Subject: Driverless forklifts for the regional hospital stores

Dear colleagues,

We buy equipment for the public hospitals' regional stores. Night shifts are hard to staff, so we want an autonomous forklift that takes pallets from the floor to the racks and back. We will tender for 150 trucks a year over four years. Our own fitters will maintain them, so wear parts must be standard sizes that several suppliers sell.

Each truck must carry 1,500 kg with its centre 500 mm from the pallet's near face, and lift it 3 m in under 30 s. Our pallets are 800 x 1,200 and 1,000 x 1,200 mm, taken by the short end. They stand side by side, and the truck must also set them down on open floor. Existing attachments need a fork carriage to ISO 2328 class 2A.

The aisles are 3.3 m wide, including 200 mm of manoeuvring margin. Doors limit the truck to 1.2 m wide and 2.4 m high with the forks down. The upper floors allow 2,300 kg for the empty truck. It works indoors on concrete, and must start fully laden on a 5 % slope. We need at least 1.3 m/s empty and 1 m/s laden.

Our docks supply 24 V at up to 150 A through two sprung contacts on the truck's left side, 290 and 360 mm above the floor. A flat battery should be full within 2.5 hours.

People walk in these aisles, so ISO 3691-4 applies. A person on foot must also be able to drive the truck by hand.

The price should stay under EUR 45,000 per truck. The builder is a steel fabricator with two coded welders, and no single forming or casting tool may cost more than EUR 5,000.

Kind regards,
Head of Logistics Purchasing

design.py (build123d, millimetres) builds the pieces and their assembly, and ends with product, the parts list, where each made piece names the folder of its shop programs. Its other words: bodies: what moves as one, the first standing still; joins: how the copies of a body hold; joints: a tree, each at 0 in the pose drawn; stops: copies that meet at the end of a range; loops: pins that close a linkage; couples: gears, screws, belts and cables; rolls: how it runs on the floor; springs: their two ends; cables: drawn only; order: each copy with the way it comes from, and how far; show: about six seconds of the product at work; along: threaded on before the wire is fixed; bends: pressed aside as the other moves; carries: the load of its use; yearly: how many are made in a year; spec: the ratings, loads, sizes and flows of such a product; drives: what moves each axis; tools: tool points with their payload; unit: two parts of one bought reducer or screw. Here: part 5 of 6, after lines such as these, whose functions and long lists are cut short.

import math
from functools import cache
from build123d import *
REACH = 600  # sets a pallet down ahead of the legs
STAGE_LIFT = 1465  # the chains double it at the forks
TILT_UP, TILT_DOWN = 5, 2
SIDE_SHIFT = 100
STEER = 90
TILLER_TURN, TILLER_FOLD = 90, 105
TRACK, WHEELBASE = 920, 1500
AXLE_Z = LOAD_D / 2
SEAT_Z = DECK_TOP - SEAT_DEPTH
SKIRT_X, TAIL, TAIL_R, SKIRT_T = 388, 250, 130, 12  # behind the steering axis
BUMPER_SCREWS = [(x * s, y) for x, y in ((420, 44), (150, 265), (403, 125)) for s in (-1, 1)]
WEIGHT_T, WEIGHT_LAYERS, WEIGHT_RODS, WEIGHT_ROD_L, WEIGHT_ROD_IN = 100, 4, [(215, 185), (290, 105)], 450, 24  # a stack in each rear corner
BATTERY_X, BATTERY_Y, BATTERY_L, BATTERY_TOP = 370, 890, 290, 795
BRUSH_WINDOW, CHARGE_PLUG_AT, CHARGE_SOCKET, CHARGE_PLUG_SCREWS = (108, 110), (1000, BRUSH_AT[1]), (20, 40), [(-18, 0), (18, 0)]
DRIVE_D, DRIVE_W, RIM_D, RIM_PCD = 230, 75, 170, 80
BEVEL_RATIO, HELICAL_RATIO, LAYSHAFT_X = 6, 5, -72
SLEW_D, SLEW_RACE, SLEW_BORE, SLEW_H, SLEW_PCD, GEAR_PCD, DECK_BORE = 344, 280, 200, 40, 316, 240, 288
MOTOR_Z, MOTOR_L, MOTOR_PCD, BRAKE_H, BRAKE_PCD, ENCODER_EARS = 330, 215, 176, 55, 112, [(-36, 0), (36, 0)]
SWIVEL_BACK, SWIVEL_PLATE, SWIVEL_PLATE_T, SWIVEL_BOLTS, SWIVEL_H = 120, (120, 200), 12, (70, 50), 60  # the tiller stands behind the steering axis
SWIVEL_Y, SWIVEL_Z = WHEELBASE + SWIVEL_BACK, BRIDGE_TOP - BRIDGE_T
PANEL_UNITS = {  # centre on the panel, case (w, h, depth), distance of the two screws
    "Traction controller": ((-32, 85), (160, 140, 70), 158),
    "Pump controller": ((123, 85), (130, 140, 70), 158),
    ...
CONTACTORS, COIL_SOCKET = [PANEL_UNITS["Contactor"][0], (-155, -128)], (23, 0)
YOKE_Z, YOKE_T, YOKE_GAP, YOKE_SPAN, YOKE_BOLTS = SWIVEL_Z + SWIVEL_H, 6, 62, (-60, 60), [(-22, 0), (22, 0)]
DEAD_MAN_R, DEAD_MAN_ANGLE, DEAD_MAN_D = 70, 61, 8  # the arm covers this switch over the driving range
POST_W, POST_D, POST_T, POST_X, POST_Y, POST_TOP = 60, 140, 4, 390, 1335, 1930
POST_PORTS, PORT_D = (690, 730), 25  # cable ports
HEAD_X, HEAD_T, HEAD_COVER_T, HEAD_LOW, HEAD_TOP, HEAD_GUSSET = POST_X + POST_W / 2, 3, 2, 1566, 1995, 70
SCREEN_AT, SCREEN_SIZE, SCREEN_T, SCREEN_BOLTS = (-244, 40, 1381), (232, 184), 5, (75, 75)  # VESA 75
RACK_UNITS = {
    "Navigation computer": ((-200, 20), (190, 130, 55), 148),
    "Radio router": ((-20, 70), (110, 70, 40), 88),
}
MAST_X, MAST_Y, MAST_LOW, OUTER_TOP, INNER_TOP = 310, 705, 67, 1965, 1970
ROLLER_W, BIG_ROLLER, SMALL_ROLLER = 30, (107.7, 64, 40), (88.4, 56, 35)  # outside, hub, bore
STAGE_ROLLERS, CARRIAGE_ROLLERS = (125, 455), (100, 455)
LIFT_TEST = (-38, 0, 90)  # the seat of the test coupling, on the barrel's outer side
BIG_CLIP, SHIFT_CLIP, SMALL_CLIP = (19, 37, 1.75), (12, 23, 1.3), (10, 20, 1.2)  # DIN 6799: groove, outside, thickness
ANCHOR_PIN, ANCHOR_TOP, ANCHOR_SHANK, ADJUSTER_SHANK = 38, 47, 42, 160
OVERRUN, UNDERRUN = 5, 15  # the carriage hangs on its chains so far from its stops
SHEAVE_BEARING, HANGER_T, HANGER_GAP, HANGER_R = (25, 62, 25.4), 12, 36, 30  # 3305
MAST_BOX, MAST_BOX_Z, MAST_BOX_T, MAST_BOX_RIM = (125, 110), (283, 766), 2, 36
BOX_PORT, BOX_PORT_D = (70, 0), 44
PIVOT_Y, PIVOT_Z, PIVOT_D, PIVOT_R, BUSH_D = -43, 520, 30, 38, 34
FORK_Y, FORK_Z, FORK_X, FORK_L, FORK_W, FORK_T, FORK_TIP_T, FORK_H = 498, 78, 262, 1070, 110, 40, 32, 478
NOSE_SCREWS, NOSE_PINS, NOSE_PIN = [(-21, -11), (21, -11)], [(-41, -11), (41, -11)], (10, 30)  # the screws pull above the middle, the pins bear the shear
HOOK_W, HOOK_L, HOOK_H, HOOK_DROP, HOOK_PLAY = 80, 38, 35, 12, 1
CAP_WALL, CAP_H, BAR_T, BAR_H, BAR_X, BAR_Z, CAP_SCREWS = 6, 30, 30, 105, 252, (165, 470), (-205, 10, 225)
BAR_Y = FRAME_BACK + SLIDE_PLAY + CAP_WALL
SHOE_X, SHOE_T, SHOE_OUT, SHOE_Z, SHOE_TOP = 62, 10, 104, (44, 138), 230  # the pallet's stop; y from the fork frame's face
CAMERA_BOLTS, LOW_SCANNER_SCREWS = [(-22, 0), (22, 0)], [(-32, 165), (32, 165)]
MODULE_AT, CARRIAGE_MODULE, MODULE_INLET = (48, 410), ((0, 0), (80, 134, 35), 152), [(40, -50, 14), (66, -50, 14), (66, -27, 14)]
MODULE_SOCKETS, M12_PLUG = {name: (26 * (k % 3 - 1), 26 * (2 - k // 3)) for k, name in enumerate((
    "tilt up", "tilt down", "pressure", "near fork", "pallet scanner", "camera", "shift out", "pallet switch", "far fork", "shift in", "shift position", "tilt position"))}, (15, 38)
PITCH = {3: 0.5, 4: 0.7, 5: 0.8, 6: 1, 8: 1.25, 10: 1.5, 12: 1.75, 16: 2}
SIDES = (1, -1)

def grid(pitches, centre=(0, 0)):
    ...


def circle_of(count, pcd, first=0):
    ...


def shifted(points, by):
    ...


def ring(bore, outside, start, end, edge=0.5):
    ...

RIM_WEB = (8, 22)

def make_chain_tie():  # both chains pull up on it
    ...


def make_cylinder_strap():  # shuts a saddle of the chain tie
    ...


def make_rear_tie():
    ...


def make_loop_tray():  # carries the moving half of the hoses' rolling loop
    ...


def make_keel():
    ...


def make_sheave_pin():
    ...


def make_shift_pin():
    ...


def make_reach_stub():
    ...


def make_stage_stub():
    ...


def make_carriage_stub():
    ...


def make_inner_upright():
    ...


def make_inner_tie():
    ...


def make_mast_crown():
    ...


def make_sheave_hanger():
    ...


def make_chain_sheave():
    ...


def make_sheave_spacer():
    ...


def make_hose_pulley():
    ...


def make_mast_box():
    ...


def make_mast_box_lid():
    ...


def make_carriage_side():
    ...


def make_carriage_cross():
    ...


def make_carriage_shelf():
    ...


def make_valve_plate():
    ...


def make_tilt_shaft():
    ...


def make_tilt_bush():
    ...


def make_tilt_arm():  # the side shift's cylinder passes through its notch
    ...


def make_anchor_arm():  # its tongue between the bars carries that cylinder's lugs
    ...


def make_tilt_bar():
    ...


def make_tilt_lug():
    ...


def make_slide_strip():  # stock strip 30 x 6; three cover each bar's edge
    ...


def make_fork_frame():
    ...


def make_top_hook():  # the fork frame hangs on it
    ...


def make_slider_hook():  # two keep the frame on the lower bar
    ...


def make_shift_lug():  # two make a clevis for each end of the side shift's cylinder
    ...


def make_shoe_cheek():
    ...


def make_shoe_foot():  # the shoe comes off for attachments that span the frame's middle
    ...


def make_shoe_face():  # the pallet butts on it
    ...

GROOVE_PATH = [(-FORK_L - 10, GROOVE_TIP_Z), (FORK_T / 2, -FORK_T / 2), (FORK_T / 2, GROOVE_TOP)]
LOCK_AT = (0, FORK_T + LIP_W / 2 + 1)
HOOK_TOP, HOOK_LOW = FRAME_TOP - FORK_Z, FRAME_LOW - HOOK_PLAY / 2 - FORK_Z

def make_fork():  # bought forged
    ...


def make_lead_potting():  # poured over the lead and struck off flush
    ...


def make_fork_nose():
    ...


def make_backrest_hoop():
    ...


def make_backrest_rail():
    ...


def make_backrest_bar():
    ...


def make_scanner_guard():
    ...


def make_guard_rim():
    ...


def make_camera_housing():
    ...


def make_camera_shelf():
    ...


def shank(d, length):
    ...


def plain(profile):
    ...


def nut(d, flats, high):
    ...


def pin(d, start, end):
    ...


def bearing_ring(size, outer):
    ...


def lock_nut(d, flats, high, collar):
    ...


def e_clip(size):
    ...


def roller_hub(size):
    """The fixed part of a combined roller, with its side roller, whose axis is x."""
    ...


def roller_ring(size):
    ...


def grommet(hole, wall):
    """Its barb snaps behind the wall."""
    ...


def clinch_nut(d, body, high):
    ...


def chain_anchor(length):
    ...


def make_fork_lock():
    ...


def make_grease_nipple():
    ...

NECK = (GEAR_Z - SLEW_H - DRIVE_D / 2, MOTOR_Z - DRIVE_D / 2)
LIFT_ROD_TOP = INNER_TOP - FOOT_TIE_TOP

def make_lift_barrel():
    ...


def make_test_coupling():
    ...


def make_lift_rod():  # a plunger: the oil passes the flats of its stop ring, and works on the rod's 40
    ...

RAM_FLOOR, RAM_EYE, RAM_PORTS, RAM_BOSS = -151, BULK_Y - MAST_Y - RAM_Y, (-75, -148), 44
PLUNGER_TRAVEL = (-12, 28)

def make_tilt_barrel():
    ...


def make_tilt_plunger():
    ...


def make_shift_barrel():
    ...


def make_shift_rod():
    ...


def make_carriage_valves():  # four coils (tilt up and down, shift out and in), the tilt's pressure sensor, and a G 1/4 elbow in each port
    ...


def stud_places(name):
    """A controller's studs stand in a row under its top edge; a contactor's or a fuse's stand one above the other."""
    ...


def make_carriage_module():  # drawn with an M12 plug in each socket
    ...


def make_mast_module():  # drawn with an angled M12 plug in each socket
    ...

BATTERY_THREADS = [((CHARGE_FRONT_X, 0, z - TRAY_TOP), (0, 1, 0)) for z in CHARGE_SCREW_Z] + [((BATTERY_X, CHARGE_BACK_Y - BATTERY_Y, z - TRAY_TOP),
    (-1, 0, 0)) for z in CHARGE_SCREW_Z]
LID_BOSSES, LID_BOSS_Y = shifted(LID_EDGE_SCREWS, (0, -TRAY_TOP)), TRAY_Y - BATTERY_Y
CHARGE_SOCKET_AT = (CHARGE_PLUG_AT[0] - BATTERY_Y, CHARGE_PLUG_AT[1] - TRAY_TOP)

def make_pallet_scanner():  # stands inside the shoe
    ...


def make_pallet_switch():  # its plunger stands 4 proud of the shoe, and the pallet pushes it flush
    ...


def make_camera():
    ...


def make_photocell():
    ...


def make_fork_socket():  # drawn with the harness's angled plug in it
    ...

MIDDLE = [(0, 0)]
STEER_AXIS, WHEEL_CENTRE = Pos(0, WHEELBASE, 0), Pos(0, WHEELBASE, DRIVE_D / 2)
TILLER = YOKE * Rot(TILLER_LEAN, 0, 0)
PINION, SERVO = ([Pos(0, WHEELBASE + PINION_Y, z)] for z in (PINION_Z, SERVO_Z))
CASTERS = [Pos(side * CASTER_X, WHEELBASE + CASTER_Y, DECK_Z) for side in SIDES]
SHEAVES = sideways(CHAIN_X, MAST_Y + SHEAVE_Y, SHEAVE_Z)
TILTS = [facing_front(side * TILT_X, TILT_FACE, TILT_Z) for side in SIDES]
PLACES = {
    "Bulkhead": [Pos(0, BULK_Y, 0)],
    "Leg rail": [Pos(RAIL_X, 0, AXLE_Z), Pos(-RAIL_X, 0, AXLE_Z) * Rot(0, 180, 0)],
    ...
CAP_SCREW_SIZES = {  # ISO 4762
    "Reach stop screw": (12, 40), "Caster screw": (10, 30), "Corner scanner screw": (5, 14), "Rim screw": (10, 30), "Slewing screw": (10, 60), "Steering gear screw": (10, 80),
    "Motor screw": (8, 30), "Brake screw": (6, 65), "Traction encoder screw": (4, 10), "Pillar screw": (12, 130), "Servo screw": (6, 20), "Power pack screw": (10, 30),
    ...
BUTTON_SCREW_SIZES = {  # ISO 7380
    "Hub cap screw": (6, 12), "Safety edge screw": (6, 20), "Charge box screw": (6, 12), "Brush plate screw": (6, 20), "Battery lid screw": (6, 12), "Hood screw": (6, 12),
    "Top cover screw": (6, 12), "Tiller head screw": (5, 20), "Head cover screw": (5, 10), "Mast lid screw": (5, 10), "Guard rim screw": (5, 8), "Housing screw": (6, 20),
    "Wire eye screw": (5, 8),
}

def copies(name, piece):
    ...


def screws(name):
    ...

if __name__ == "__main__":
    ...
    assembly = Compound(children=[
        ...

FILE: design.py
        *copies("Chain tie", make_chain_tie()),  # Chain tie
        *copies("Cylinder strap", make_cylinder_strap()),  # Cylinder strap
        *screws("Strap screw"),  # Strap screw
        *copies("Rear tie", make_rear_tie()),  # Rear tie
        *copies("Loop tray", make_loop_tray()),  # Loop tray
        *copies("Keel", make_keel()),  # Keel
        *copies("Reach stub", make_reach_stub()),  # Reach stub
        *copies("Big roller hub", roller_hub(BIG_ROLLER)),  # Big roller hub
        *copies("Big roller", roller_ring(BIG_ROLLER)),  # Big roller
        *copies("Lift barrel", make_lift_barrel()),  # Lift barrel
        *copies("Lift rod", make_lift_rod()),  # Lift rod
        *copies("Test coupling", make_test_coupling()),  # Test coupling
        *screws("Lift foot screw"),  # Lift foot screw
        *screws("Lift rod screw"),  # Lift rod screw
        *copies("Chain adjuster", chain_anchor(ADJUSTER_SHANK)),  # Chain adjuster
        *copies("Adjuster nut", nut(16, 24, 14.8)),  # Adjuster nut
        *copies("Chain anchor", chain_anchor(ANCHOR_SHANK)),  # Chain anchor
        *copies("Anchor nut", lock_nut(16, 24, 14.8, 19.6)),  # Anchor nut
        *copies("Mast box", make_mast_box()),  # Mast box
        *screws("Mast box screw"),  # Mast box screw
        *copies("Mast module", make_mast_module()),  # Mast module
        *screws("Mast module screw"),  # Mast module screw
        *copies("Clinch nut", clinch_nut(5, 8.7, 2)),  # Clinch nut
        *copies("Mast box grommet", grommet(BOX_PORT_D, MAST_BOX_T)),  # Mast box grommet
        *copies("Mast box lid", make_mast_box_lid()),  # Mast box lid
        *screws("Mast lid screw"),  # Mast lid screw
        *copies("Inner upright", make_inner_upright()),  # Inner upright
        *copies("Inner tie", make_inner_tie()),  # Inner tie
        *copies("Mast crown", make_mast_crown()),  # Mast crown
        *copies("Stage stub", make_stage_stub()),  # Stage stub
        *copies("Sheave hanger", make_sheave_hanger()),  # Sheave hanger
        *copies("Hanger set screw", pin(6, -16, 0)),  # Hanger set screw
        *copies("Chain sheave", make_chain_sheave()),  # Chain sheave
        *copies("Sheave bearing inner", bearing_ring(SHEAVE_BEARING, False)),  # Sheave bearing inner
        *copies("Sheave bearing outer", bearing_ring(SHEAVE_BEARING, True)),  # Sheave bearing outer
        *copies("Sheave spacer", make_sheave_spacer()),  # Sheave spacer
        *copies("Hose pulley", make_hose_pulley()),  # Hose pulley
        *copies("Sheave pin", make_sheave_pin()),  # Sheave pin
        *screws("Carriage stop screw"),  # Carriage stop screw
        *copies("Carriage side", make_carriage_side()),  # Carriage side
        *copies("Carriage cross", make_carriage_cross()),  # Carriage cross
        *copies("Carriage shelf", make_carriage_shelf()),  # Carriage shelf
        *copies("Carriage stub", make_carriage_stub()),  # Carriage stub
        *copies("Small roller hub", roller_hub(SMALL_ROLLER)),  # Small roller hub
        *copies("Small roller", roller_ring(SMALL_ROLLER)),  # Small roller
        *copies("Valve plate", make_valve_plate()),  # Valve plate
        *copies("Carriage valves", make_carriage_valves()),  # Carriage valves
        *screws("Carriage valve screw"),  # Carriage valve screw
        *copies("Carriage module", make_carriage_module()),  # Carriage module
        *screws("Carriage module screw"),  # Carriage module screw
        *copies("Tilt barrel", make_tilt_barrel()),  # Tilt barrel
        *copies("Tilt plunger", make_tilt_plunger()),  # Tilt plunger
        *screws("Tilt cylinder screw"),  # Tilt cylinder screw
        *copies("Tilt shaft", make_tilt_shaft()),  # Tilt shaft
        *copies("Shaft set screw", pin(8, -20, 0)),  # Shaft set screw
        *copies("Tilt arm", make_tilt_arm()),  # Tilt arm
        *copies("Anchor arm", make_anchor_arm()),  # Anchor arm
        *copies("Tilt bush", make_tilt_bush()),  # Tilt bush
        *copies("Tilt bar", make_tilt_bar()),  # Tilt bar
        *copies("Tilt lug", make_tilt_lug()),  # Tilt lug
        *copies("Slide strip", make_slide_strip()),  # Slide strip
        *copies("Slide strip screw", plain([*shank(6, 16)[:3], (3, -3.72), (6.72, 0), (0, 0)])),  # Slide strip screw
        *copies("Shift barrel", make_shift_barrel()),  # Shift barrel
        *copies("Shift rod", make_shift_rod()),  # Shift rod
        *copies("Shift pin", make_shift_pin()),  # Shift pin
        *copies("Shift clip", e_clip(SHIFT_CLIP)),  # Shift clip
        *copies("Fork frame", make_fork_frame()),  # Fork frame
        *copies("Top hook", make_top_hook()),  # Top hook
        *copies("Slider hook", make_slider_hook()),  # Slider hook
        *copies("Shift lug", make_shift_lug()),  # Shift lug
        *copies("Shoe cheek", make_shoe_cheek()),  # Shoe cheek
        *copies("Shoe face", make_shoe_face()),  # Shoe face
        *copies("Shoe foot", make_shoe_foot()),  # Shoe foot
        *screws("Shoe screw"),  # Shoe screw
        *copies("Grease nipple", make_grease_nipple()),  # Grease nipple
        *copies("Fork", make_fork()),  # Fork
        *copies("Lead potting", make_lead_potting()),  # Lead potting
        *copies("Fork socket", make_fork_socket()),  # Fork socket
        *copies("Fork lock", make_fork_lock()),  # Fork lock
        *copies("Nose pin", plain(ring(6, NOSE_PIN[0], 0, NOSE_PIN[1]))),  # Nose pin
        *copies("Fork nose", make_fork_nose()),  # Fork nose
        *screws("Nose screw"),  # Nose screw
        *copies("Photocell", make_photocell()),  # Photocell
        *copies("Backrest hoop", make_backrest_hoop()),  # Backrest hoop
        *copies("Backrest rail", make_backrest_rail()),  # Backrest rail
        *copies("Backrest bar", make_backrest_bar()),  # Backrest bar
        *screws("Backrest screw"),  # Backrest screw
        *copies("Pallet scanner", make_pallet_scanner()),  # Pallet scanner
        *screws("Pallet scanner screw"),  # Pallet scanner screw
        *copies("Pallet switch", make_pallet_switch()),  # Pallet switch
        *copies("Scanner guard", make_scanner_guard()),  # Scanner guard
        *copies("Guard rim", make_guard_rim()),  # Guard rim
        *screws("Guard rim screw"),  # Guard rim screw
        *copies("Camera housing", make_camera_housing()),  # Camera housing
        *copies("Camera shelf", make_camera_shelf()),  # Camera shelf
        *screws("Housing screw"),  # Housing screw
        *copies("Camera", make_camera()),  # Camera
        *screws("Camera screw"),  # Camera screw
    ])


# ---- The product
def every(*names):
    return [f"{name}-{k + 1}" for name in names for k in range(len(PLACES[name]))]


def some(name, *numbers):
    return [f"{name}-{k}" for k in numbers]


def place_of(copy):
    name, _, number = copy.rpartition("-")
    return PLACES[name][int(number) - 1]


def z_of(copy):
    return [round(v, 6) for v in place_of(copy).z_axis.direction]


def joined(first, second, kind="weld"):
    """Each copy of the longer list with the next of the shorter one."""
    a, b = (every(names) if isinstance(names, str) else names for names in (first, second))
    return [[a[k % len(a)], b[k % len(b)], kind] for k in range(max(len(a), len(b)))]


def put(names, way, travel):
    """One step a copy; for a copy on the -x side the way is mirrored."""
    names = every(names) if isinstance(names, str) else names
    return [{"put": [copy], "from": [way[0] * (-1 if place_of(copy).position.X < 0 else 1), *way[1:]], "travel": travel} for copy in names]


def along_z(names, travel, sign=1):
    """Copies that come along their own axis: screws, nuts, bushes and units on their mounting face."""
    steps = {}
    for copy in every(names) if isinstance(names, str) else names:
        steps.setdefault(tuple(sign * v for v in z_of(copy)), []).append(copy)
    return [{"put": batch, "from": list(way), "travel": travel} for way, batch in steps.items()]


def drive_in(name, *numbers, travel=None):
    return along_z(some(name, *numbers) if numbers else name, travel or {**CAP_SCREW_SIZES, **BUTTON_SCREW_SIZES}[name][1] + 3)


def together(names, way, travel):
    return [{"put": names, "from": list(way), "travel": travel}]


def group(name, steps, way, travel):
    return [{"group": name, "steps": steps}, {"put": ["@" + name], "from": list(way), "travel": travel}]


def first(copy):
    return [{"put": [copy]}]


def hinge(name, base, point, axis, **more):
    return {"name": name, "type": "hinge", "on": base, "moves": name, "at": list(point), "axis": list(axis), **more}


def slide(name, base, point, axis, travel, **more):
    return {"name": name, "type": "slide", "on": base, "moves": name, "at": list(point), "axis": list(axis), "range": list(travel), **more}


def female(size, starts, way, depth, pitch=None):
    return [{"male": False, "d": size, "pitch": pitch or PITCH[size], "from": list(p), "to": list(Vector(p) + Vector(way) * depth)} for p in starts]


def tapped(size, points, z, depth):
    return female(size, [(u, v, z) for u, v in points], (0, 0, 1), depth)


def male(size, length, pitch=None):
    return [{"male": True, "d": size, "pitch": pitch or PITCH[size], "from": [0, 0, 0], "to": [0, 0, -length]}]


def bought(name, finish, grams, material="steel", **more):
    return {"bought": name, "finish": finish, "grams": grams, "material": material, **more}


UP, DOWN, OUT, IN, FRONT, BACK = (0, 0, 1), (0, 0, -1), (1, 0, 0), (-1, 0, 0), (0, -1, 0), (0, 1, 0)
BLACK, RED, GREY, STEEL, ZINC, DARK = "#232427 paint", "#a81e28 paint", "#4a4d52 paint", "steel", "zinc steel", "#1c1d20 plastic"
S355, S235, DC01, C45, CRMO = "structural steel S355", "mild steel S235", "steel DC01", "steel C45", "alloy steel 42CrMo4"

MADE = {
    (S355, RED): ["Bulkhead", "Cheek", "Leg root", "Battery tray", "Deck", "Shoe cheek", "Shoe face", "Shoe foot"],
    (S235, RED): ["Skirt", "Hood tab"],
    (S355, BLACK): ["Leg rail", "Leg beam", "Stub axle", "Reach stop", "Servo plate", "Reach plate", "Encoder upright", "Box upright", "Foot tie", "Mast tie", "Chain tie", "Rear tie", "Keel",
                    "Reach stub", "Stage stub", "Carriage stub", "Inner upright", "Inner tie", "Mast crown", "Sheave hanger", "Carriage side", "Carriage cross", "Carriage shelf",
                    "Valve plate", "Tilt arm", "Anchor arm", "Tilt bar", "Backrest hoop", "Fork frame", "Top hook", "Slider hook", "Shift lug", "Fork nose"],
    (S235, BLACK): ["Guard cheek", "Wheel guard", "Bumper plate", "Corner shield", "Corner roof", "Hub cap", "Charge box", "Tiller bridge", "Swivel plate", "Yoke base", "Yoke cheek", "Tiller arm", "Spring lug",
        "Gantry foot", "Gantry post",
                    "Head front", "Head side", "Head roof", "Head floor", "Laser post", "Laser plate", "Screen plate", "Backrest rail", "Backrest bar",
                    "Scanner guard", "Camera housing", "Camera shelf", "Battery lid", "Charge box top", "Yoke bar", "Loop tray", "Hose trough", "Counterweight", "Cylinder strap"],
    (DC01, BLACK): ["Head cover", "Mast box", "Mast box lid"],
    (DC01, RED): ["Hood"],
    (S235, ZINC): ["Axle washer", "Bearing spacer", "Servo pillar", "Sheave spacer"],
    (C45, "blackened steel"): ["Load hub", "Drive rim", "Steering gear", "Steering pinion", "Chain sheave"],
    (CRMO, "blackened steel"): ["Reach pin", "Sheave pin", "Shift pin", "Tiller pivot", "Tilt shaft"],
    ("wear steel 450 HB", BLACK): ["Tilt lug"],
    ("aluminium 5052-H32", "aluminium"): ["Controller panel", "Equipment plate"],
    ("stainless steel 304", "stainless steel"): ["Guard rim"],
    ("acetal (POM)", DARK): ["Hose pulley", "Slide strip"],
    ("ABS", DARK): ["Top cover", "Rear cover"],
    ("PA12", DARK): ["Tiller head"],
    ("spring steel", STEEL): ["Tiller spring"],
    ("FR4", "green"): ["Interface board"],
}

GEARBOX = "helical-bevel wheel gearbox 30:1, oil bath, taper roller bearings and lip seal"
MOTOR_NAME, BRAKE_NAME = "AC traction motor 24 V 1.6 kW, 3000 rpm, to 4000 rpm with a weakened field", "spring-applied brake 24 V 30 W, 23 N m"
SERVO_NAME = "steering servo 24 V 0.4 kW with planetary gearbox 40:1 and absolute safety encoder"
SLEW_NAME, CASTER_NAME = "sealed four-point slewing bearing 200 x 344 x 44", "sprung swivel castor 100 x 50, polyurethane, 400 kg, with adjustable preload set to 400 N"
SWIVEL_NAME = "steer-by-wire tiller swivel with friction brake and CAN angle sensor 24 V"
LIFT_NAME, RAM_NAME = "hydraulic plunger cylinder 40 x 1465, 20 MPa, with burst valve and elbow", "double-acting hydraulic cylinder 50/30 x 600, 20 MPa, both ports at the rear"
TILT_NAME, SHIFT_NAME = "single-acting hydraulic block cylinder 50/45 x 40, 20 MPa, with cross pin, burst valve and position sensor", "double-acting hydraulic cylinder 50/25 x 200, 20 MPa, with spherical eyes GE17 and position sensor"
BIG_NAME, SMALL_NAME, LASER_NAME = "combined mast roller bearing 107.7 x 30, side roller set by an eccentric", "combined mast roller bearing 88.4 x 30, side roller set by an eccentric", "navigation laser scanner 360 degrees, 24 V 10 W"
TYRE = "#86604e plastic"

BOUGHT = {
    "Load tyre": bought("press-on polyurethane tyre 254 x 102 x 165.1", TYRE, 5200, "polyurethane on steel band"),
    "Drive tyre": bought("press-on polyurethane tyre 230 x 75 x 170", TYRE, 3100, "polyurethane on steel band"),
    "Wheel bearing inner": bought("ball bearing 6210-2RS", STEEL, 180),
    "Wheel bearing outer": bought("ball bearing 6210-2RS", STEEL, 280),
    "Sheave bearing inner": bought("double-row ball bearing 3305-2RS", STEEL, 120),
    "Sheave bearing outer": bought("double-row ball bearing 3305-2RS", STEEL, 230),
    "Big roller hub": bought(BIG_NAME, STEEL, 550),
    "Big roller": bought(BIG_NAME, STEEL, 1380),
    "Small roller hub": bought(SMALL_NAME, STEEL, 420),
    "Small roller": bought(SMALL_NAME, STEEL, 860),
    "Tilt bush": bought("flanged plain bush 30 x 34 x 26, flange 42 x 2, PTFE-lined", "bronze", 47, "steel with bronze and PTFE lining"),
    "Caster housing": bought(CASTER_NAME, ZINC, 3200),
    "Caster fork": bought(CASTER_NAME, ZINC, 1800),
    "Caster wheel": bought(CASTER_NAME, TYRE, 1200, "polyurethane on iron"),
    "Buffer": bought("rubber buffer 20 x 20 with M6 stud", "black rubber", 18, "rubber", threads=male(6, 12)),

    "Gearbox case": bought(GEARBOX, GREY, 21000, "cast iron", threads=tapped(10, circle_of(8, GEAR_PCD), NECK[0], -17) + tapped(8, circle_of(6, MOTOR_PCD), NECK[1], -20)),
    "Gearbox output": bought(GEARBOX, STEEL, 4200, threads=tapped(10, circle_of(5, RIM_PCD), RIM_WEB[0], -16)),
    "Gearbox layshaft": bought(GEARBOX, STEEL, 1800),
    "Gearbox input": bought(GEARBOX, STEEL, 400),
    "Slewing outer": bought(SLEW_NAME, STEEL, 9000),
    "Slewing inner": bought(SLEW_NAME, STEEL, 9500),
    "Traction stator": bought(MOTOR_NAME, GREY, 14000, threads=tapped(6, circle_of(3, BRAKE_PCD, 90), MOTOR_L, -16)),
    "Traction rotor": bought(MOTOR_NAME, STEEL, 7000),
    "Brake body": bought(BRAKE_NAME, ZINC, 3400, threads=tapped(4, ENCODER_EARS, BRAKE_H, -10)),
    "Brake disc": bought(BRAKE_NAME, GREY, 400),
    "Traction encoder": bought("hollow-shaft safety encoder 58 mm, 1024 lines, two outputs, 24 V", DARK, 250, "aluminium"),
    "Steering servo": bought(SERVO_NAME, BLACK, 4600),
    "Servo shaft": bought(SERVO_NAME, STEEL, 500),
    "Pinion key": bought("parallel key DIN 6885 B 6 x 6 x 32", STEEL, 9),
    "Swivel base": bought(SWIVEL_NAME, ZINC, 700),
    "Swivel shaft": bought(SWIVEL_NAME, BLACK, 600, threads=tapped(8, YOKE_BOLTS, SWIVEL_H, -14)),
    "Throttle": bought("tiller throttle with butterfly levers, lift rocker and wrap-over belly switch, CAN, 24 V", "#b3202a plastic", 320, "PA6"),
    "Dead man switch": bought("inductive switch M8 x 1, flush, range 3 mm, with antivalent outputs, 24 V", "chrome", 15, "brass", threads=male(DEAD_MAN_D, YOKE_T, 1)),
    "Lift barrel": bought(LIFT_NAME, BLACK, 12500, threads=tapped(12, MIDDLE, 0, 20) + female(10, [LIFT_TEST], OUT, 9, 1)),
    "Test coupling": bought("hydraulic test coupling M16 x 2 with cap, stud M10 x 1", ZINC, 65, threads=male(10, 8, 1)),
    "Lift rod": bought(LIFT_NAME, "chrome", 17200, threads=tapped(12, MIDDLE, LIFT_ROD_TOP, -28)),
    "Reach barrel": bought(RAM_NAME, BLACK, 6200),
    "Reach rod": bought(RAM_NAME, "chrome", 4500, threads=tapped(8, MIDDLE, RAM_EYE + 22, -10)),
    "Tilt barrel": bought(TILT_NAME, BLACK, 2600),
    "Tilt plunger": bought(TILT_NAME, "chrome", 1300),
    "Shift barrel": bought(SHIFT_NAME, BLACK, 3700),
    "Shift rod": bought(SHIFT_NAME, "chrome", 1350),
    "Power pack": bought("hydraulic power pack 24 V 3 kW, gear pump 8.5 L/min at 16 MPa, relief valve 17.5 MPa, with filter and 8 L tank", GREY, 30000),
    "Valve block": bought("proportional valve block for lift, lower, reach out and reach in, four coils 24 V 20 W, with lift pressure sensor and couplings", "aluminium", 5600, "aluminium"),
    "Carriage valves": bought("seat valve block for tilt and side shift, closed without current, four coils 24 V 20 W, with tilt pressure sensor and elbows", "aluminium", 3600, "aluminium"),
    **{f"{name} grommet": bought(f"snap-in cable grommet for a {hole} mm hole in a {wall} mm wall", "black rubber", 3, "rubber EPDM") for name, hole, wall in (
        ("Skirt", PORT_D, SKIRT_T), ("Head", PORT_D, HEAD_T), ("Post", PORT_D, POST_T), ("Mast box", BOX_PORT_D, MAST_BOX_T))},
    "Hose clamp": bought("four-way hose clamp with rubber inserts for 9 to 12 mm", DARK, 45, "PA6"),
    "Top cover washer": bought("large washer ISO 7093 M6", ZINC, 3),
    "Chain anchor": bought("leaf chain anchor bolt M16 for BL544", ZINC, 260, threads=male(16, ANCHOR_SHANK)),
    "Chain adjuster": bought("leaf chain anchor bolt M16 x 160 for BL544", ZINC, 440, threads=male(16, ADJUSTER_SHANK)),
    "Fork lock": bought("index plunger M12, pin 8", ZINC, 70, threads=male(12, 30)),
    "Fork": bought("forged sensor fork ISO 2328 class 2A, 110 x 40 x 1070, quenched, tempered and proof-loaded to ISO 2330", BLACK, 53400, CRMO,
        threads=female(10, [(x, -FORK_L, z) for x, z in NOSE_SCREWS], BACK, 24) + tapped(12, [LOCK_AT], HOOK_TOP, HOOK_H)
        + female(12, [(FORK_W / 2, *GROOVE_PATH[-1])], IN, 12, 1)),
    "Lead potting": bought("two-part polyurethane potting compound, 85 Shore A", "black rubber", 35, "polyurethane"),
    "Fork socket": bought("M12 panel socket with angled plug, four poles", DARK, 30, "brass", threads=male(12, 3.5, 1)),
    "Nose pin": bought("spring pin ISO 8752 10 x 30", "blackened steel", 11, "spring steel"),
    "Grease nipple": bought("grease nipple DIN 71412 A M6", ZINC, 3, threads=male(6, 6)),
    "E-clip": bought("E-clip DIN 6799 19", "blackened steel", 7, "spring steel"),
    "Tiller clip": bought("E-clip DIN 6799 10", "blackened steel", 2, "spring steel"),
    "Battery": bought("LiFePO4 traction battery 24 V 280 Ah in steel case with lifting eyes, with fuse, CAN protection board, thermistors and charge relay", RED, 200000,
        threads=[t for point, way in BATTERY_THREADS for t in female(6, [point], way, 12)] + female(6, [(x, LID_BOSS_Y, z) for x, z in LID_BOSSES], BACK, 12)
        + female(5, [(BATTERY_X, *p) for p in shifted(CHARGE_PLUG_SCREWS, CHARGE_SOCKET_AT)], IN, 14)),
    "Isolator": bought("rotary battery isolator 24 V 300 A, lockable", "#b3202a plastic", 620, "PBT"),
    "Charge plug": bought("keyed angled charging plug 24 V 175 A, two poles", DARK, 160, "PC"),
    "Battery plug": bought("keyed battery plug 320 A, two poles and four pilot contacts", "#8a8d90 plastic", 320, "PC"),
    "Brush plate": bought("charging brush plate 24 V 150 A, two poles", "#58b594 plastic", 900, "phenolic and copper"),
    "Traction controller": bought("AC motor controller 24 V 200 A peak, CAN, with key input and precharge", GREY, 1500, "aluminium"),
    "Pump controller": bought("pump motor controller 24 V 300 A peak, CAN, with key input, four valve outputs and sensor input", GREY, 1500, "aluminium"),
    "Steering driver": bought("servo driver 24 V 50 A peak, CAN, with key input", GREY, 550, "aluminium"),
    "Converter": bought("isolated DC-DC converter 24 V to 24 V 300 W, with enable input and two fused outputs", "aluminium", 650, "aluminium"),
    "Contactor": bought("main contactor 24 V 300 A with mirror contact, coil 12 W with suppressor", DARK, 650, "PBT"),
    "Main fuse": bought("fuse 300 A in holder", DARK, 160, "PBT"),
    "Branch fuses": bought("fuse box with fuses 50 A, 15 A and 5 A", DARK, 150, "PBT"),
    "Navigation computer": bought("fanless navigation computer 24 V 30 W", "aluminium", 1500, "aluminium"),
    "Safety controller": bought("two-channel safety controller 24 V 8 W with speed monitor, four monitored 2 A outputs and isolated CAN, M12 sockets", "#e0b820 plastic", 900, "PC"),
    "Radio router": bought("Wi-Fi client with Ethernet switch 24 V 8 W", GREY, 380, "aluminium"),
    "Mast module": bought("CAN and Ethernet distributor 24 V 2 W, M12 sockets", DARK, 330, "PA6"),
    "Carriage module": bought("CAN input and output module with Ethernet switch and separate output supply, 24 V 3 W, twelve M12 sockets", DARK, 620, "PA6"),
    "Safety edge": bought("foam safety bumper 24 V on aluminium carrier", "black rubber", 5600, "aluminium", threads=tapped(6, BUMPER_SCREWS, 0, -14)),
    "Corner scanner": bought("safety laser scanner 275 degrees, 24 V 4 W", DARK, 450, "aluminium"),
    "Pallet scanner": bought("pallet laser scanner 24 V 4 W", DARK, 450, "aluminium"),
    "Pallet switch": bought("plunger limit switch M12 x 1, 24 V", "chrome", 40, "brass", threads=male(12, SHOE_T, 1)),
    "Camera": bought("3D camera 24 V 8 W", "#d8d4c8 paint", 520, "aluminium", threads=tapped(4, CAMERA_BOLTS, 0, 8)),
    "Laser base": bought(LASER_NAME, GREY, 600, "aluminium"),
    "Laser head": bought(LASER_NAME, "#c4303c plastic", 200, "PC"),
    "Screen": bought("touch screen 10 inch, 24 V 8 W", DARK, 1100, "ABS", threads=tapped(4, grid(SCREEN_BOLTS), 0, 8)),
    "Wire encoder": bought("absolute draw-wire encoder 2 m with wire extension and inclination sensor, CANopen Safety, 24 V", "aluminium", 350, "aluminium"),
    "Photocell": bought("photocell M12 x 1, 24 V", "chrome", 25, "brass", threads=male(12, 24, 1)),
    "Spot lamp": bought("red LED spot lamp 24 V 6 W", "#ff3030 plastic", 180, "aluminium", threads=male(12, 14)),
    "Amber lamp": bought("amber LED turn lamp 24 V 2 W", "#c98a4b plastic", 70, "PC", threads=male(12, 14)),
    "Line projector": bought("blue LED line projector 24 V 10 W", "#16303c paint", 260, "aluminium", threads=male(12, 14)),
    "Sounder": bought("voice sounder 24 V 3 W", DARK, 120, "ABS", threads=male(12, 14)),
    "Antenna": bought("Wi-Fi antenna with swivel", DARK, 40, "ABS", threads=male(12, 14)),
    "Stop button": bought("emergency stop button 22 mm, two NC contacts, 24 V", "#9c1c1c plastic", 60, "PA6", threads=male(22, 16, 1.5)),
    "Stop station": bought("emergency stop button in a surface box, two NC contacts, 24 V, M12 plug", "#9c1c1c plastic", 130, "PA6"),
    "Key switch": bought("key switch 22 mm, off, manual and automatic, two poles, 24 V", DARK, 70, "PA6", threads=male(22, 16, 1.5)),
    "Switch nut": bought("ring nut M22 x 1.5", DARK, 5, "PA6", threads=female(22, [(0, 0, 0)], UP, 6, 1.5)),
    **{name: {"bought": standard} for name, standard in {
        "Axle bolt": "ISO4017 M16x35", "Pinion set screw": "ISO4026 M6x10", "Shaft set screw": "ISO4026 M8x20", "Pin set screw": "ISO4026 M8x20",
            "Hanger set screw": "ISO4026 M6x16", "Lamp nut": "ISO4035 M12", "Adjuster nut": "ISO4032 M16",
        "Weight rod": f"ROD M16x{WEIGHT_ROD_L}", "Weight washer": "ISO7089 M16", "Weight nut": "ISO7040 M16", "Shift clip": "DIN6799 12",
        "Anchor nut": "ISO7040 M16", "Brush plate nut": "CLINCH M6", "Throttle screw": "TAPPING 4.2x16", "Slide strip screw": "ISO10642 M6x16",
        "Clinch nut": "CLINCH M5", "Plate standoff": "STANDOFF M5x10", "Board standoff": "STANDOFF M3x12"}.items()},
    **{name: {"bought": f"ISO4762 M{d}x{length}"} for name, (d, length) in CAP_SCREW_SIZES.items()},
    **{name: {"bought": f"ISO7380 M{d}x{length}"} for name, (d, length) in BUTTON_SCREW_SIZES.items()},
}
for bright in ("Hub cap screw", "Reach stop screw", "Battery lid screw"):
    BOUGHT[bright]["finish"] = ZINC

HAND = {1: "left", 2: "right"}
ROLLERS = {  # joint: the ring, and the body that carries it
    **{f"reach roller {k}": (f"Big roller-{k}", "reach") for k in range(1, 5)},
    **{f"stage roller {k}": (f"Big roller-{k + 4}", "lift") for k in range(1, 5)},
    **{f"carriage roller {k}": (f"Small roller-{k}", "carriage") for k in range(1, 5)},
    **{f"{HAND[k]} hose pulley": (f"Hose pulley-{k}", "lift") for k in HAND},
}

BODIES = {
    "chassis": ["Bulkhead-1"],
    **{f"{HAND[k]} load wheel": [f"Load hub-{k}", f"Load tyre-{k}", f"Hub cap-{k}", *some("Wheel bearing outer", k, k + 2),
        *some("Hub cap screw", 3 * k - 2, 3 * k - 1, 3 * k)] for k in HAND},
    **{f"{HAND[k]} caster": [f"Caster fork-{k}"] for k in HAND},
    **{f"{HAND[k]} caster wheel": [f"Caster wheel-{k}"] for k in HAND},
    "steering": every("Gearbox case", "Slewing inner", "Steering gear", "Steering gear screw", "Traction stator", "Motor screw", "Brake body", "Brake screw",
        "Traction encoder", "Traction encoder screw"),
    "steering pinion": every("Servo shaft", "Pinion key", "Steering pinion", "Pinion set screw"),
    "traction": every("Gearbox output", "Drive rim", "Drive tyre", "Rim screw"),
    "layshaft": every("Gearbox layshaft"),
    "traction rotor": every("Gearbox input", "Traction rotor", "Brake disc"),
    "tiller turn": every("Swivel shaft", "Yoke base", "Yoke cheek", "Yoke screw", "Yoke bar", "Dead man switch", "Tiller pivot", "Tiller clip", "Tiller spring"),
    "tiller fold": every("Tiller arm", "Spring lug", "Tiller head", "Tiller head screw", "Throttle", "Throttle screw"),
    "reach": [*every("Encoder upright", "Box upright", "Reach plate", "Foot tie", "Mast tie", "Chain tie", "Rear tie", "Keel", "Reach stub", "Reach rod", "Reach pin",
        "Pin set screw", "Lift barrel", "Test coupling", "Lift foot screw", "Cylinder strap", "Strap screw", "Mast box",
                     "Mast box screw", "Mast module", "Mast module screw", "Mast box grommet", "Mast box lid", "Mast lid screw", "Loop tray", "Chain adjuster", "Adjuster nut"),
              *some("Clinch nut", 1, 2), *every("Hose clamp")[2:], *every("Hose clamp screw")[4:], "Wire eye screw-1",
              "E-clip-1", "Wire encoder-2", *some("Wire encoder screw", 3, 4), *some("Big roller hub", 1, 2, 3, 4), *some("Anchor nut", 1, 2)],
    "lift": [*every("Inner upright", "Inner tie", "Mast crown", "Stage stub", "Sheave hanger", "Sheave bearing inner", "Sheave spacer", "Sheave pin", "Hanger set screw",
        "Lift rod", "Lift rod screw", "Carriage stop screw"),
             "Wire eye screw-2", *some("E-clip", 2, 3), *some("Big roller hub", 5, 6, 7, 8)],
    **{f"{HAND[k]} sheave": [f"Chain sheave-{k}", f"Sheave bearing outer-{k}"] for k in HAND},
    "carriage": [*every("Carriage side", "Carriage cross", "Carriage shelf", "Carriage stub", "Small roller hub", "Valve plate", "Carriage valves", "Carriage valve screw",
        "Carriage module", "Carriage module screw", "Tilt barrel", "Tilt cylinder screw", "Tilt shaft", "Shaft set screw", "Chain anchor"),
                 *some("Anchor nut", 3, 4)],
    **{f"{HAND[k]} plunger": [f"Tilt plunger-{k}"] for k in HAND},
    "tilt": [*every("Tilt arm", "Anchor arm", "Tilt bush", "Tilt bar", "Tilt lug", "Slide strip", "Slide strip screw", "Shift barrel"), *some("Shift lug", 1, 2),
        "Shift pin-1", "Shift clip-1"],
    "side shift": every("Shift rod", "Fork frame", "Top hook", "Slider hook", "Shoe cheek", "Shoe face", "Shoe foot", "Shoe screw", "Grease nipple", "Fork", "Lead potting", "Fork socket", "Fork lock", "Fork nose",
        "Nose pin", "Nose screw", "Pallet switch", "Photocell", "Backrest hoop",
                        "Backrest rail", "Backrest bar", "Backrest screw", "Pallet scanner", "Pallet scanner screw", "Scanner guard", "Guard rim", "Guard rim screw",
                            "Camera housing", "Camera shelf",
                        "Housing screw", "Camera", "Camera screw") + some("Clinch nut", 9, 10) + some("Shift lug", 3, 4) + ["Shift pin-2", "Shift clip-2"],
    **{name: [copy] for name, (copy, _) in ROLLERS.items()},
}

JOINTS = [
    hinge("steering", "chassis", (0, WHEELBASE, SEAT_Z + SLEW_H / 2), UP, range=[-STEER, STEER]),
    hinge("traction", "steering", WHEEL_CENTRE.position, OUT),
    slide("reach", "chassis", (0, MAST_Y, AXLE_Z), FRONT, (0, REACH)),
    slide("lift", "reach", (0, MAST_Y, STAGE_ROLLERS[0]), UP, (0, STAGE_LIFT)),
    slide("carriage", "lift", (0, MAST_Y, CARRIAGE_ROLLERS[0]), UP, (-UNDERRUN, STAGE_LIFT + OVERRUN)),
    # "after" is the controller's interlock, which frees tilt and side shift once the forks are above the legs; no catch does it
    hinge("tilt", "carriage", (0, MAST_Y + PIVOT_Y, PIVOT_Z), IN, range=[-TILT_DOWN, TILT_UP], after={"lift": 150}),
    slide("side shift", "tilt", (0, BAR_Y, BAR_Z[1]), OUT, (-SIDE_SHIFT, SIDE_SHIFT), after={"lift": 150}),
    hinge("steering pinion", "chassis", SERVO[0].position, UP),
    hinge("layshaft", "steering", (LAYSHAFT_X, WHEELBASE, DRIVE_D), UP),
    hinge("traction rotor", "steering", (0, WHEELBASE, MOTOR_Z), UP),
    hinge("tiller turn", "chassis", (0, SWIVEL_Y, SWIVEL_Z + 20), UP, range=[-TILLER_TURN, TILLER_TURN], holds_by=["Swivel base-1", "Swivel shaft-1"]),
    hinge("tiller fold", "tiller turn", TILLER.position, IN, range=[0, TILLER_FOLD]),
    # The castors press with 400 N each. With the mast out that leaves the drive wheel 3.4 kN at the rated load, and 2.4 kN with its centre at 600.
    *(joint for k, hand in HAND.items() for joint in (
        hinge(f"{hand} load wheel", "chassis", place_of(f"Load tyre-{k}").position, OUT),
        hinge(f"{hand} caster", "chassis", CASTERS[k - 1].position - Vector(0, 0, 80), UP),
        hinge(f"{hand} caster wheel", f"{hand} caster", place_of(f"Caster wheel-{k}").position, OUT),
        hinge(f"{hand} sheave", "lift", SHEAVES[k - 1].position, OUT),
        slide(f"{hand} plunger", "carriage", TILTS[k - 1].position, FRONT, PLUNGER_TRAVEL))),
    *(hinge(name, base, place_of(copy).position, OUT) for name, (copy, base) in ROLLERS.items()),
]

UPRIGHTS, ARMS = ["Encoder upright-1", "Box upright-1"], ["Tilt arm-1", "Anchor arm-1"]
JOINS = [
    # MAG fillet welds. Screws and set screws in tapped metal take medium threadlocker; the slide strips, gears and chains are greased.
    *(join for a, b in [
        ("Leg rail", "Bulkhead"), ("Leg beam", "Leg rail"), ("Leg beam", "Bulkhead"), ("Stub axle", "Leg rail"), ("Guard cheek", "Leg rail"), ("Wheel guard", "Guard cheek"),
        ("Cheek", "Bulkhead"), ("Leg root", "Cheek"), ("Leg root", "Leg beam"), ("Battery tray", "Bulkhead"), ("Battery tray", "Leg rail"), ("Deck", "Bulkhead"), ("Deck", "Cheek"),
        ("Skirt", "Deck"), ("Bumper plate", "Skirt"), ("Corner shield", "Bumper plate"), ("Corner roof", "Corner shield"), ("Corner roof", "Skirt"),
        ("Hose trough", "Bulkhead"), (some("Hood tab", 1, 2), "Bulkhead"), (some("Hood tab", 3, 4, 5, 6), "Deck"),
        ("Gantry post", "Gantry foot"), ("Head front", "Gantry post"), ("Head side", "Gantry post"), ("Head floor", "Gantry post"), ("Head roof", "Head front"),
            ("Head roof", "Head side"),
        ("Laser post", "Head roof"), ("Laser plate", "Laser post"), ("Screen plate", ["Gantry post-2"]), ("Spring lug", "Tiller arm"), ("Yoke cheek", "Yoke base"),
        *(([bar], "Yoke cheek") for bar in every("Yoke bar")), ("Swivel plate", "Tiller bridge"), ("Charge box top", "Charge box"), ("Loop tray", "Reach plate"),
        ("Reach plate", UPRIGHTS), ("Foot tie", UPRIGHTS), ("Foot tie", "Reach plate"), ("Mast tie", UPRIGHTS), ("Chain tie", UPRIGHTS), ("Rear tie", "Reach plate"),
        ("Keel", "Foot tie"), ("Keel", "Rear tie"), ("Reach stub", "Reach plate"),
        (["Inner tie-1"], "Inner upright"), (["Inner tie-2"], "Inner upright"), ("Mast crown", "Inner upright"), ("Stage stub", "Inner upright"), ("Sheave hanger", "Mast crown"),
        ("Carriage cross", "Carriage side"), ("Carriage shelf", "Carriage side"), ("Carriage shelf", "Carriage cross"), ("Valve plate", "Carriage shelf"), ("Carriage stub", "Carriage side"),
        (["Tilt bar-1"], ARMS), (["Tilt bar-2"], ARMS), ("Tilt lug", ["Tilt bar-2"]), (some("Shift lug", 1, 2), "Anchor arm"),
        ("Top hook", "Fork frame"), ("Slider hook", "Fork frame"), (some("Shift lug", 3, 4), "Fork frame"), ("Shoe foot", "Shoe cheek"), ("Shoe face", "Shoe cheek"),
        ("Backrest rail", "Backrest hoop"), ("Backrest bar", "Backrest hoop"), ("Backrest bar", "Backrest rail"), ("Camera shelf", "Camera housing")] for join in joined(a, b)),
    *(join for a, b in [
        ("Load tyre", "Load hub"), ("Wheel bearing outer", "Load hub"), ("Drive tyre", "Drive rim"), ("Sheave bearing outer", "Chain sheave"), ("Tilt bush", ARMS),
        ("Big roller hub", every("Reach stub", "Stage stub")), ("Small roller hub", "Carriage stub"), ("Tiller pivot", "Yoke cheek"), ("Brush plate nut", "Charge box"),
        ("Clinch nut", 2 * every("Mast box") + 3 * every("Head floor", "Head roof") + 2 * every("Scanner guard")),
        ("Nose pin", some("Fork", 1, 1, 2, 2)), ("Plate standoff", "Head front"), ("Board standoff", "Equipment plate")] for join in joined(a, b, "press")),
    # The outer bearing rings and the rollers' hubs are light drive fits against a shoulder; the tyres sit on knurls; the tiller's pivot has a head and a clip.
    *joined("Battery plug", "Battery", "press"),  # pushed in by hand and held by its sprung contacts
    *joined("Gearbox input", "Traction rotor", "press"),  # keyed, and pressed up to the shoulder with the shaft's other end on the anvil
    *(join for a, b in [
        ("Skirt grommet", "Skirt"), ("Head grommet", "Head floor"), ("Post grommet", some("Gantry post", 1, 1, 1, 1, 2)), ("Mast box grommet", "Mast box"),
        ("Shift clip", "Shift pin")] for join in joined(a, b, "snap")),
    *joined(every("E-clip", "Tiller clip"), every("Reach pin", "Sheave pin", "Tiller pivot"), "clamp"),
    *joined("Lead potting", "Fork", "glue"),
]


def load_wheel(k):
    out = z_of(f"Load hub-{k}")
    return group(f"{HAND[k]} load wheel", [
        *first(f"Load hub-{k}"), *along_z([f"Load tyre-{k}"], 110),
        *together([f"Wheel bearing inner-{k}", f"Wheel bearing outer-{k}"], [-v for v in out], 50), *along_z([f"Bearing spacer-{k}"], 80),
        *together([f"Wheel bearing inner-{k + 2}", f"Wheel bearing outer-{k + 2}"], out, 50)], out, 120)


def rollers_on(size, *numbers):
    return [step for k in numbers for step in together([f"{size} roller hub-{k}", f"{size} roller-{k}"], z_of(f"{size} roller-{k}"), 30)]


def clinched(name, nuts, way, travel):
    return group(name.lower(), [*first(f"{name}-1"), *along_z(some("Clinch nut", *nuts), 10)], way, travel)


def sheave(k):
    out = z_of(f"Chain sheave-{k}")
    return [
        *group(f"{HAND[k]} sheave", [*first(f"Chain sheave-{k}"), *together([f"Sheave bearing inner-{k}", f"Sheave bearing outer-{k}"], out, 40),
                                     *along_z(some("Sheave spacer", k, k + 2), 15)], BACK, 160),
        *put([f"Hose pulley-{k}"], BACK, 160), *along_z([f"Sheave pin-{k}"], 125), *put([f"E-clip-{k + 1}"], FRONT if k == 1 else BACK, 110)]


def fork(k):
    return group(f"{HAND[k]} fork", [
        *first(f"Fork-{k}"), *along_z(some("Nose pin", 2 * k - 1, 2 * k), 20), *put([f"Fork nose-{k}"], FRONT, 30), *drive_in("Nose screw", 2 * k - 1, 2 * k),
        *along_z([f"Photocell-{k}"], 45), *along_z([f"Fork socket-{k}"], 15), {"put": [f"Lead potting-{k}"], "in_place": "poured"}],
        OUT if k == 1 else IN, 150)


CHASSIS_ORDER = [
    *first("Bulkhead-1"), *put("Cheek", BACK, 60), *put("Deck", BACK, 260), *put("Skirt", DOWN, 200), *put("Bumper plate", BACK, 340),
    *put("Leg rail", FRONT, 60), *put("Stub axle", OUT, 30), *put("Guard cheek", UP, 80), *put("Wheel guard", OUT, 120), *put("Leg beam", OUT, 60), *put("Leg root", OUT, 60),
    *put("Battery tray", FRONT, 60), *put("Hood tab", UP, 80), *put("Corner shield", UP, 140), *put("Corner roof", UP, 90), *put("Hose trough", DOWN, 60),
    *load_wheel(1), *load_wheel(2), *along_z("Axle washer", 30), *along_z("Axle bolt", 50), *along_z("Hub cap", 20), *drive_in("Hub cap screw"),
    *(step for k in HAND for step in together([f"Caster housing-{k}", f"Caster fork-{k}", f"Caster wheel-{k}"], DOWN, 210)),
    *({"put": [copy], "path": [[0, 0, -33], [-8 if k % 4 < 2 else 8, 0, 0], [0, 0, -215]]} for k, copy in enumerate(every("Caster screw"))),
    *put("Safety edge", DOWN, 40), *drive_in("Safety edge screw"), *along_z("Skirt grommet", 150), *put(some("Corner scanner", 1, 2), OUT, 100),
    *put(["Corner scanner-3"], BACK, 100), *drive_in("Corner scanner screw"),
    *along_z(some("Buffer", 3, 4), 20), *put(["Wire encoder-1"], DOWN, 150), *drive_in("Wire encoder screw", 1, 2),
    *together(every("Reach barrel", "Reach rod"), FRONT, 180), *drive_in("Reach cylinder screw"), *along_z(some("Hose clamp", 1, 2), 30), *drive_in("Hose clamp screw", 1, 2, 3, 4),
    *along_z("Power pack", 40), *drive_in("Power pack screw"),
    *group("controllers", [*first("Controller panel-1"), *(step for name in PANEL_UNITS for step in along_z(name, 30)), *drive_in("Controller screw")], BACK, 40),
        *drive_in("Panel screw"),
]
DRIVE_ORDER = [
    *group("drive unit", [
        {"put": every("Gearbox case", "Gearbox output", "Gearbox layshaft")},
        *group("drive wheel", [*first("Drive rim-1"), *along_z("Drive tyre", 85)], OUT, 190), *drive_in("Rim screw"),
        *together(every("Slewing outer", "Slewing inner"), UP, 60), *put("Steering gear", UP, 30), *drive_in("Steering gear screw"),
        *group("traction motor", [{"put": every("Traction stator", "Traction rotor")}, *put("Gearbox input", DOWN, 40)], UP, 120), *drive_in("Motor screw", travel=250),
        *together(every("Brake body", "Brake disc"), UP, 85), *drive_in("Brake screw"),
        *put("Traction encoder", UP, 30), *drive_in("Traction encoder screw")], UP, 850), *drive_in("Slewing screw"),
    *put("Servo pillar", UP, 40),
    *group("steering servo", [
        {"put": every("Steering servo", "Servo shaft")}, *put("Servo plate", DOWN, 70), *drive_in("Servo screw"), *put("Pinion key", OUT, 120), *put("Steering pinion", DOWN, 50),
        *along_z("Pinion set screw", 20)], UP, 520), *drive_in("Pillar screw"),
]
GANTRY_ORDER = [
    *first("Gantry post-1"), *put(["Gantry foot-1"], DOWN, 30), *put("Head front", FRONT, 30), *put(["Gantry post-2"], BACK, 30), *put(["Gantry foot-2"], DOWN, 30),
    *clinched("Head floor", (3, 5, 7), BACK, 160), *put("Head side", OUT, 30), *clinched("Head roof", (4, 6, 8), UP, 90), *put("Laser post", UP, 40),
        *put("Laser plate", UP, 30), *put("Screen plate", BACK, 60),
    {"put": ["Head grommet-1"], "path": [[0, 0, 50], [0, 150, 0]]}, *along_z("Post grommet", 15),
    *along_z("Antenna", 25), {"put": ["Lamp nut-5"], "path": [[0, 0, -90], [0, 230, 0]]}, *along_z("Plate standoff", 20, -1),
    *group("electronics", [
        *first("Equipment plate-1"), *along_z("Board standoff", 15, -1), *along_z("Interface board", 20), *drive_in("Board screw"),
        *(step for name in RACK_UNITS for step in along_z(name, 30)), *drive_in("Equipment screw")], BACK, 240), *drive_in("Equipment plate screw"),
    *along_z("Amber lamp", 25), *along_z(some("Line projector", 1, 2), 25), *along_z(some("Lamp nut", 1, 2, 3, 4), 15),
    *together(every("Laser base", "Laser head"), UP, 30), *drive_in("Laser screw"), *along_z("Screen", 50), *drive_in("Screen screw"),
    *along_z("Stop station", 50), *drive_in("Stop station screw", travel=50),
    *group("head cover", [
        *first("Head cover-1"), *along_z(["Line projector-3"], 25), *along_z("Sounder", 25),
        *along_z(some("Lamp nut", 6, 7), 15)], BACK, 100), *drive_in("Head cover screw"),
]
TILT_ORDER = [
    *first("Anchor arm-1"), *put("Tilt bar", FRONT, 60), *put("Tilt arm", BACK, 40), *put("Tilt lug", BACK, 70), *together(["Shift lug-1"], OUT, 60), *together(["Shift lug-2"], OUT, 60),
    *along_z("Tilt bush", 80), *put(some("Slide strip", 1, 2, 3), UP, 40), *put(some("Slide strip", 4, 5, 6), DOWN, 40), *along_z("Slide strip screw", 20),
    {"put": every("Shift barrel", "Shift rod"), "path": [[45, 0, 0], [0, -110, 0]]}, *along_z(["Shift pin-1"], 110), *together(["Shift clip-1"], OUT, 16),
    *group("fork frame", [*first("Fork frame-1"), *put("Top hook", BACK, 30), *put("Slider hook", BACK, 30), *put(some("Shift lug", 3, 4), BACK, 30),         *group("shoe", [*first("Shoe face-1"), *put("Shoe cheek", BACK, 30), *put("Shoe foot", OUT, 30)], FRONT, 30), *drive_in("Shoe screw"),
        *along_z("Grease nipple", 15)], OUT, 620), *along_z(["Shift pin-2"], 60), *put(["Shift clip-2"], OUT, 60),
]
CARRIAGE_ORDER = [
    *first("Carriage cross-1"), *put("Carriage side", OUT, 30), *put("Carriage shelf", BACK, 80), *put("Valve plate", BACK, 30), *along_z("Carriage stub", 25),
    *along_z("Chain anchor", 50), *({"put": [f"Anchor nut-{k}"], "path": [[0, 0, -23], [0, -90, 0]]} for k in (3, 4)),
    *rollers_on("Small", 1, 2, 3, 4), *(step for k in HAND for step in together([f"Tilt barrel-{k}", f"Tilt plunger-{k}"], FRONT, 110)), *drive_in("Tilt cylinder screw"),
    *along_z("Carriage valves", 130), *drive_in("Carriage valve screw", travel=130), *along_z("Carriage module", 130), *drive_in("Carriage module screw"),
    {"group": "tilt frame", "steps": TILT_ORDER}, {"put": ["@tilt frame"], "path": [[0, 0, -29], [0, -140, 0]]}, *along_z("Tilt shaft", 570), *along_z("Shaft set screw", 30),
]
INNER_ORDER = [
    *first("Mast crown-1"), *put("Inner upright", DOWN, 30), *put("Inner tie", BACK, 30), *put("Sheave hanger", BACK, 120), *along_z("Stage stub", 20),
        *drive_in("Wire eye screw", 2),
    *sheave(1), *sheave(2), *along_z("Hanger set screw", 25), *rollers_on("Big", 5, 6, 7, 8), *group("carriage", CARRIAGE_ORDER, DOWN, 520), *drive_in("Carriage stop screw"),
]
MAST_ORDER = [
    *first("Foot tie-1"), *put(UPRIGHTS, FRONT, 30), *put(every("Mast tie", "Chain tie"), BACK, 30), *put("Reach plate", OUT, 40), *put("Rear tie", UP, 40), *put("Keel", DOWN, 40),
        *put("Loop tray", DOWN, 60),
    *along_z("Reach stub", 20), *along_z(every("Hose clamp")[2:], 30), *drive_in("Hose clamp screw", *range(5, 17)), *drive_in("Wire eye screw", 1),
    *rollers_on("Big", 1, 2, 3, 4), *(step for k in HAND for step in together([f"Lift barrel-{k}", f"Lift rod-{k}"], BACK, 110)), *drive_in("Lift foot screw"),
    *along_z("Cylinder strap", 30), *drive_in("Strap screw"), *along_z("Test coupling", 20),
    *(step for k in HAND for step in group(f"{HAND[k]} adjuster", [*first(f"Chain adjuster-{k}"), *put([f"Adjuster nut-{k}"], DOWN, 90)], UP, 90)),
    *along_z(some("Anchor nut", 1, 2), 40), *group("inner mast", INNER_ORDER, UP, 1920), *drive_in("Lift rod screw"),
    *along_z(["Wire encoder-2"], 50), *drive_in("Wire encoder screw", 3, 4),
    *group("mast box", [*first("Mast box-1"), *along_z(some("Clinch nut", 1, 2), 10), *along_z("Mast box grommet", 50)], IN, 50), *drive_in("Mast box screw"),
        *along_z("Mast module", 140), *drive_in("Mast module screw"), *put("Mast box lid", OUT, 140), *drive_in("Mast lid screw"),
    *fork(1), *fork(2), *along_z("Fork lock", 55),
    *group("backrest", [*first("Backrest hoop-1"), *put("Backrest rail", FRONT, 45), *put("Backrest bar", FRONT, 40)], FRONT, 120), *drive_in("Backrest screw"),
    *put("Pallet scanner", DOWN, 150), *drive_in("Pallet scanner screw"), {"put": ["Pallet switch-1"], "path": [[0, 18, 0], [0, 0, 140]]},
    *clinched("Scanner guard", (9, 10), FRONT, 100),
    *group("camera", [*first("Camera housing-1"), *put("Camera shelf", UP, 20), *put("Camera", UP, 20), *drive_in("Camera screw")], FRONT, 110), *drive_in("Housing screw"),
    *put("Guard rim", FRONT, 55), *drive_in("Guard rim screw"),
]
ORDER = [
    *CHASSIS_ORDER, *DRIVE_ORDER, *along_z("Valve block", 40), *drive_in("Valve block screw"), *along_z("Isolator", 40), *drive_in("Isolator screw"),
    *along_z("Weight rod", 30), *(step for k in range(WEIGHT_LAYERS) for step in put(some("Counterweight", 2 * k + 1, 2 * k + 2), UP, 560 - k * WEIGHT_T)),
    *along_z("Weight washer", 40), *along_z("Weight nut", 40),
    *put("Battery", FRONT, 320), *drive_in("Battery screw"), *along_z("Battery plug", 85),
    *group("charge contacts", [*first("Charge box-1"), *along_z("Brush plate nut", 10), *put("Charge box top", UP, 20)], OUT, 100), *drive_in("Charge box screw"),
    *along_z("Charge plug", 80), *drive_in("Charge plug screw", travel=60), *along_z("Brush plate", 25), *drive_in("Brush plate screw"),
    *group("battery lid", [*first("Battery lid-1"), *along_z("Spot lamp", 25), *along_z(["Lamp nut-8"], 15)], UP, 70), *drive_in("Battery lid screw"),
    *group("bridge", [*first("Tiller bridge-1"), *put("Swivel plate", DOWN, 30)], UP, 560), *drive_in("Bridge screw"),
    *along_z("Safety controller", 30), *drive_in("Safety controller screw"),
    *together(every("Swivel base", "Swivel shaft"), UP, 20), *drive_in("Swivel screw"),
    *put("Hood", BACK, 600), *drive_in("Hood screw"),
    *group("top cover", [*first("Top cover-1"), *along_z("Stop button", 50), *along_z("Key switch", 50), *along_z(some("Switch nut", 1, 2), 50)], UP, 100),
        *put("Rear cover", UP, 100), *along_z("Top cover washer", 10), *drive_in("Top cover screw"),
    *group("tiller yoke", [*first("Yoke base-1"), *put("Yoke cheek", OUT, 20), *put("Yoke bar", OUT, 80), *along_z("Dead man switch", 15)], UP, 20), *drive_in("Yoke screw"),
    *group("tiller", [*first("Tiller arm-1"), *put("Spring lug", FRONT, 20), *along_z("Tiller head", 50), *drive_in("Tiller head screw"),
        *along_z("Throttle", 50), *along_z("Throttle screw", 20)], z_of("Throttle-1"), 160),
    *along_z("Tiller pivot", 90), *put("Tiller clip", FRONT, 230), *put("Tiller spring", UP, 130),
    *group("gantry", GANTRY_ORDER, UP, 720), *put("Gantry screw", UP, 260),
    *group("mast", MAST_ORDER, FRONT, 1320), *along_z("Reach pin", 115), {"put": ["E-clip-1"], "path": [[0, -27, 0], [0, 0, -120]]}, *along_z(["Pin set screw-3"], 25),
    *({"put": [f"Pin set screw-{k}"], "path": [[0, 0, 25], [side * 25, 0, 0], [0, 0, -130]]} for k, side in zip(HAND, SIDES)),
    *put("Reach stop", FRONT, 160), *drive_in("Reach stop screw"), *along_z(some("Buffer", 1, 2), 20),
]

# ---- Cables, hoses and chains
def run(d, finish, *way):
    """A cable through corner points, which it rounds at 3.5 diameters; a body's name carries the points that follow it."""
    corners, body = [], None
    for item in way:
        if isinstance(item, str):
            body = item
        else:
            corners += [(body, Vector(point)) for point in (item if isinstance(item, list) else [item])]
    legs = [b - a for (_, a), (_, b) in zip(corners, corners[1:])]
    cuts = [0, *(3.5 * d * math.tan(math.radians(a.get_angle(b)) / 2) for a, b in zip(legs, legs[1:])), 0]
    room = [leg.length / max(a + b, leg.length) for leg, a, b in zip(legs, cuts, cuts[1:])]
    through = [(*corners[0], legs[0])]
    for k, (body, corner) in enumerate(corners[1:-1]):
        cut = cuts[k + 1] * min(room[k:k + 2])
        through += [(body, corner - legs[k].normalized() * cut, legs[k]), (body, corner + legs[k + 1].normalized() * cut, legs[k + 1])]
    through.append((*corners[-1], legs[-1]))
    through = [p for p, q in zip(through, [*through[1:], None]) if not q or (p[1] - q[1]).length > 2]
    return {"d": d, "finish": finish, "through": [[body, [round(v, 1) for v in point], [round(v, 3) for v in heading.normalized()]] for body, point, heading in through]}


def lead(copy, point, out, way=UP):
    """A terminal on a copy, and the first corner, so far out from it."""
    return [(place_of(copy) * Pos(Vector(point) + Vector(way) * k)).position for k in (0, out)]


def into(points):
    return points[::-1]


def stud(name, k, out, side=None, copy=1):
    """The cable leaves along the stud, or from a ring lug toward the side given."""
    (u, v), deep, unit_ = stud_places(name)[k], PANEL_UNITS[name][1][2], f"{name}-{copy}"
    return lead(unit_, (u + 4 * side[0], v + 4 * side[1], deep + 1), out, side) if side else lead(unit_, (u, v, deep + 4), out)


def socket(name, u, out):
    _, h, deep = {**PANEL_UNITS, **RACK_UNITS}[name][1]
    return lead(f"{name}-1", (u, 16 - h / 2, deep - 6), out + 6)


def coil(copy, out):
    return lead(f"Contactor-{copy}", (*COIL_SOCKET, PANEL_UNITS["Contactor"][1][2]), out)


def mouth(copy, points, out):
    """The mouth of an elbow or an angled plug."""
    _, corner, end = (Vector(p) for p in points)
    return lead(copy, end, out, (end - corner).normalized())


def module_plug(name, y):
    """From a plug of the carriage's module straight forward to y."""
    end = lead("Carriage module-1", (*MODULE_SOCKETS[name], CARRIAGE_MODULE[1][2] + M12_PLUG[1]), 0)[0]
    return [end, (end.X, y, end.Z)]
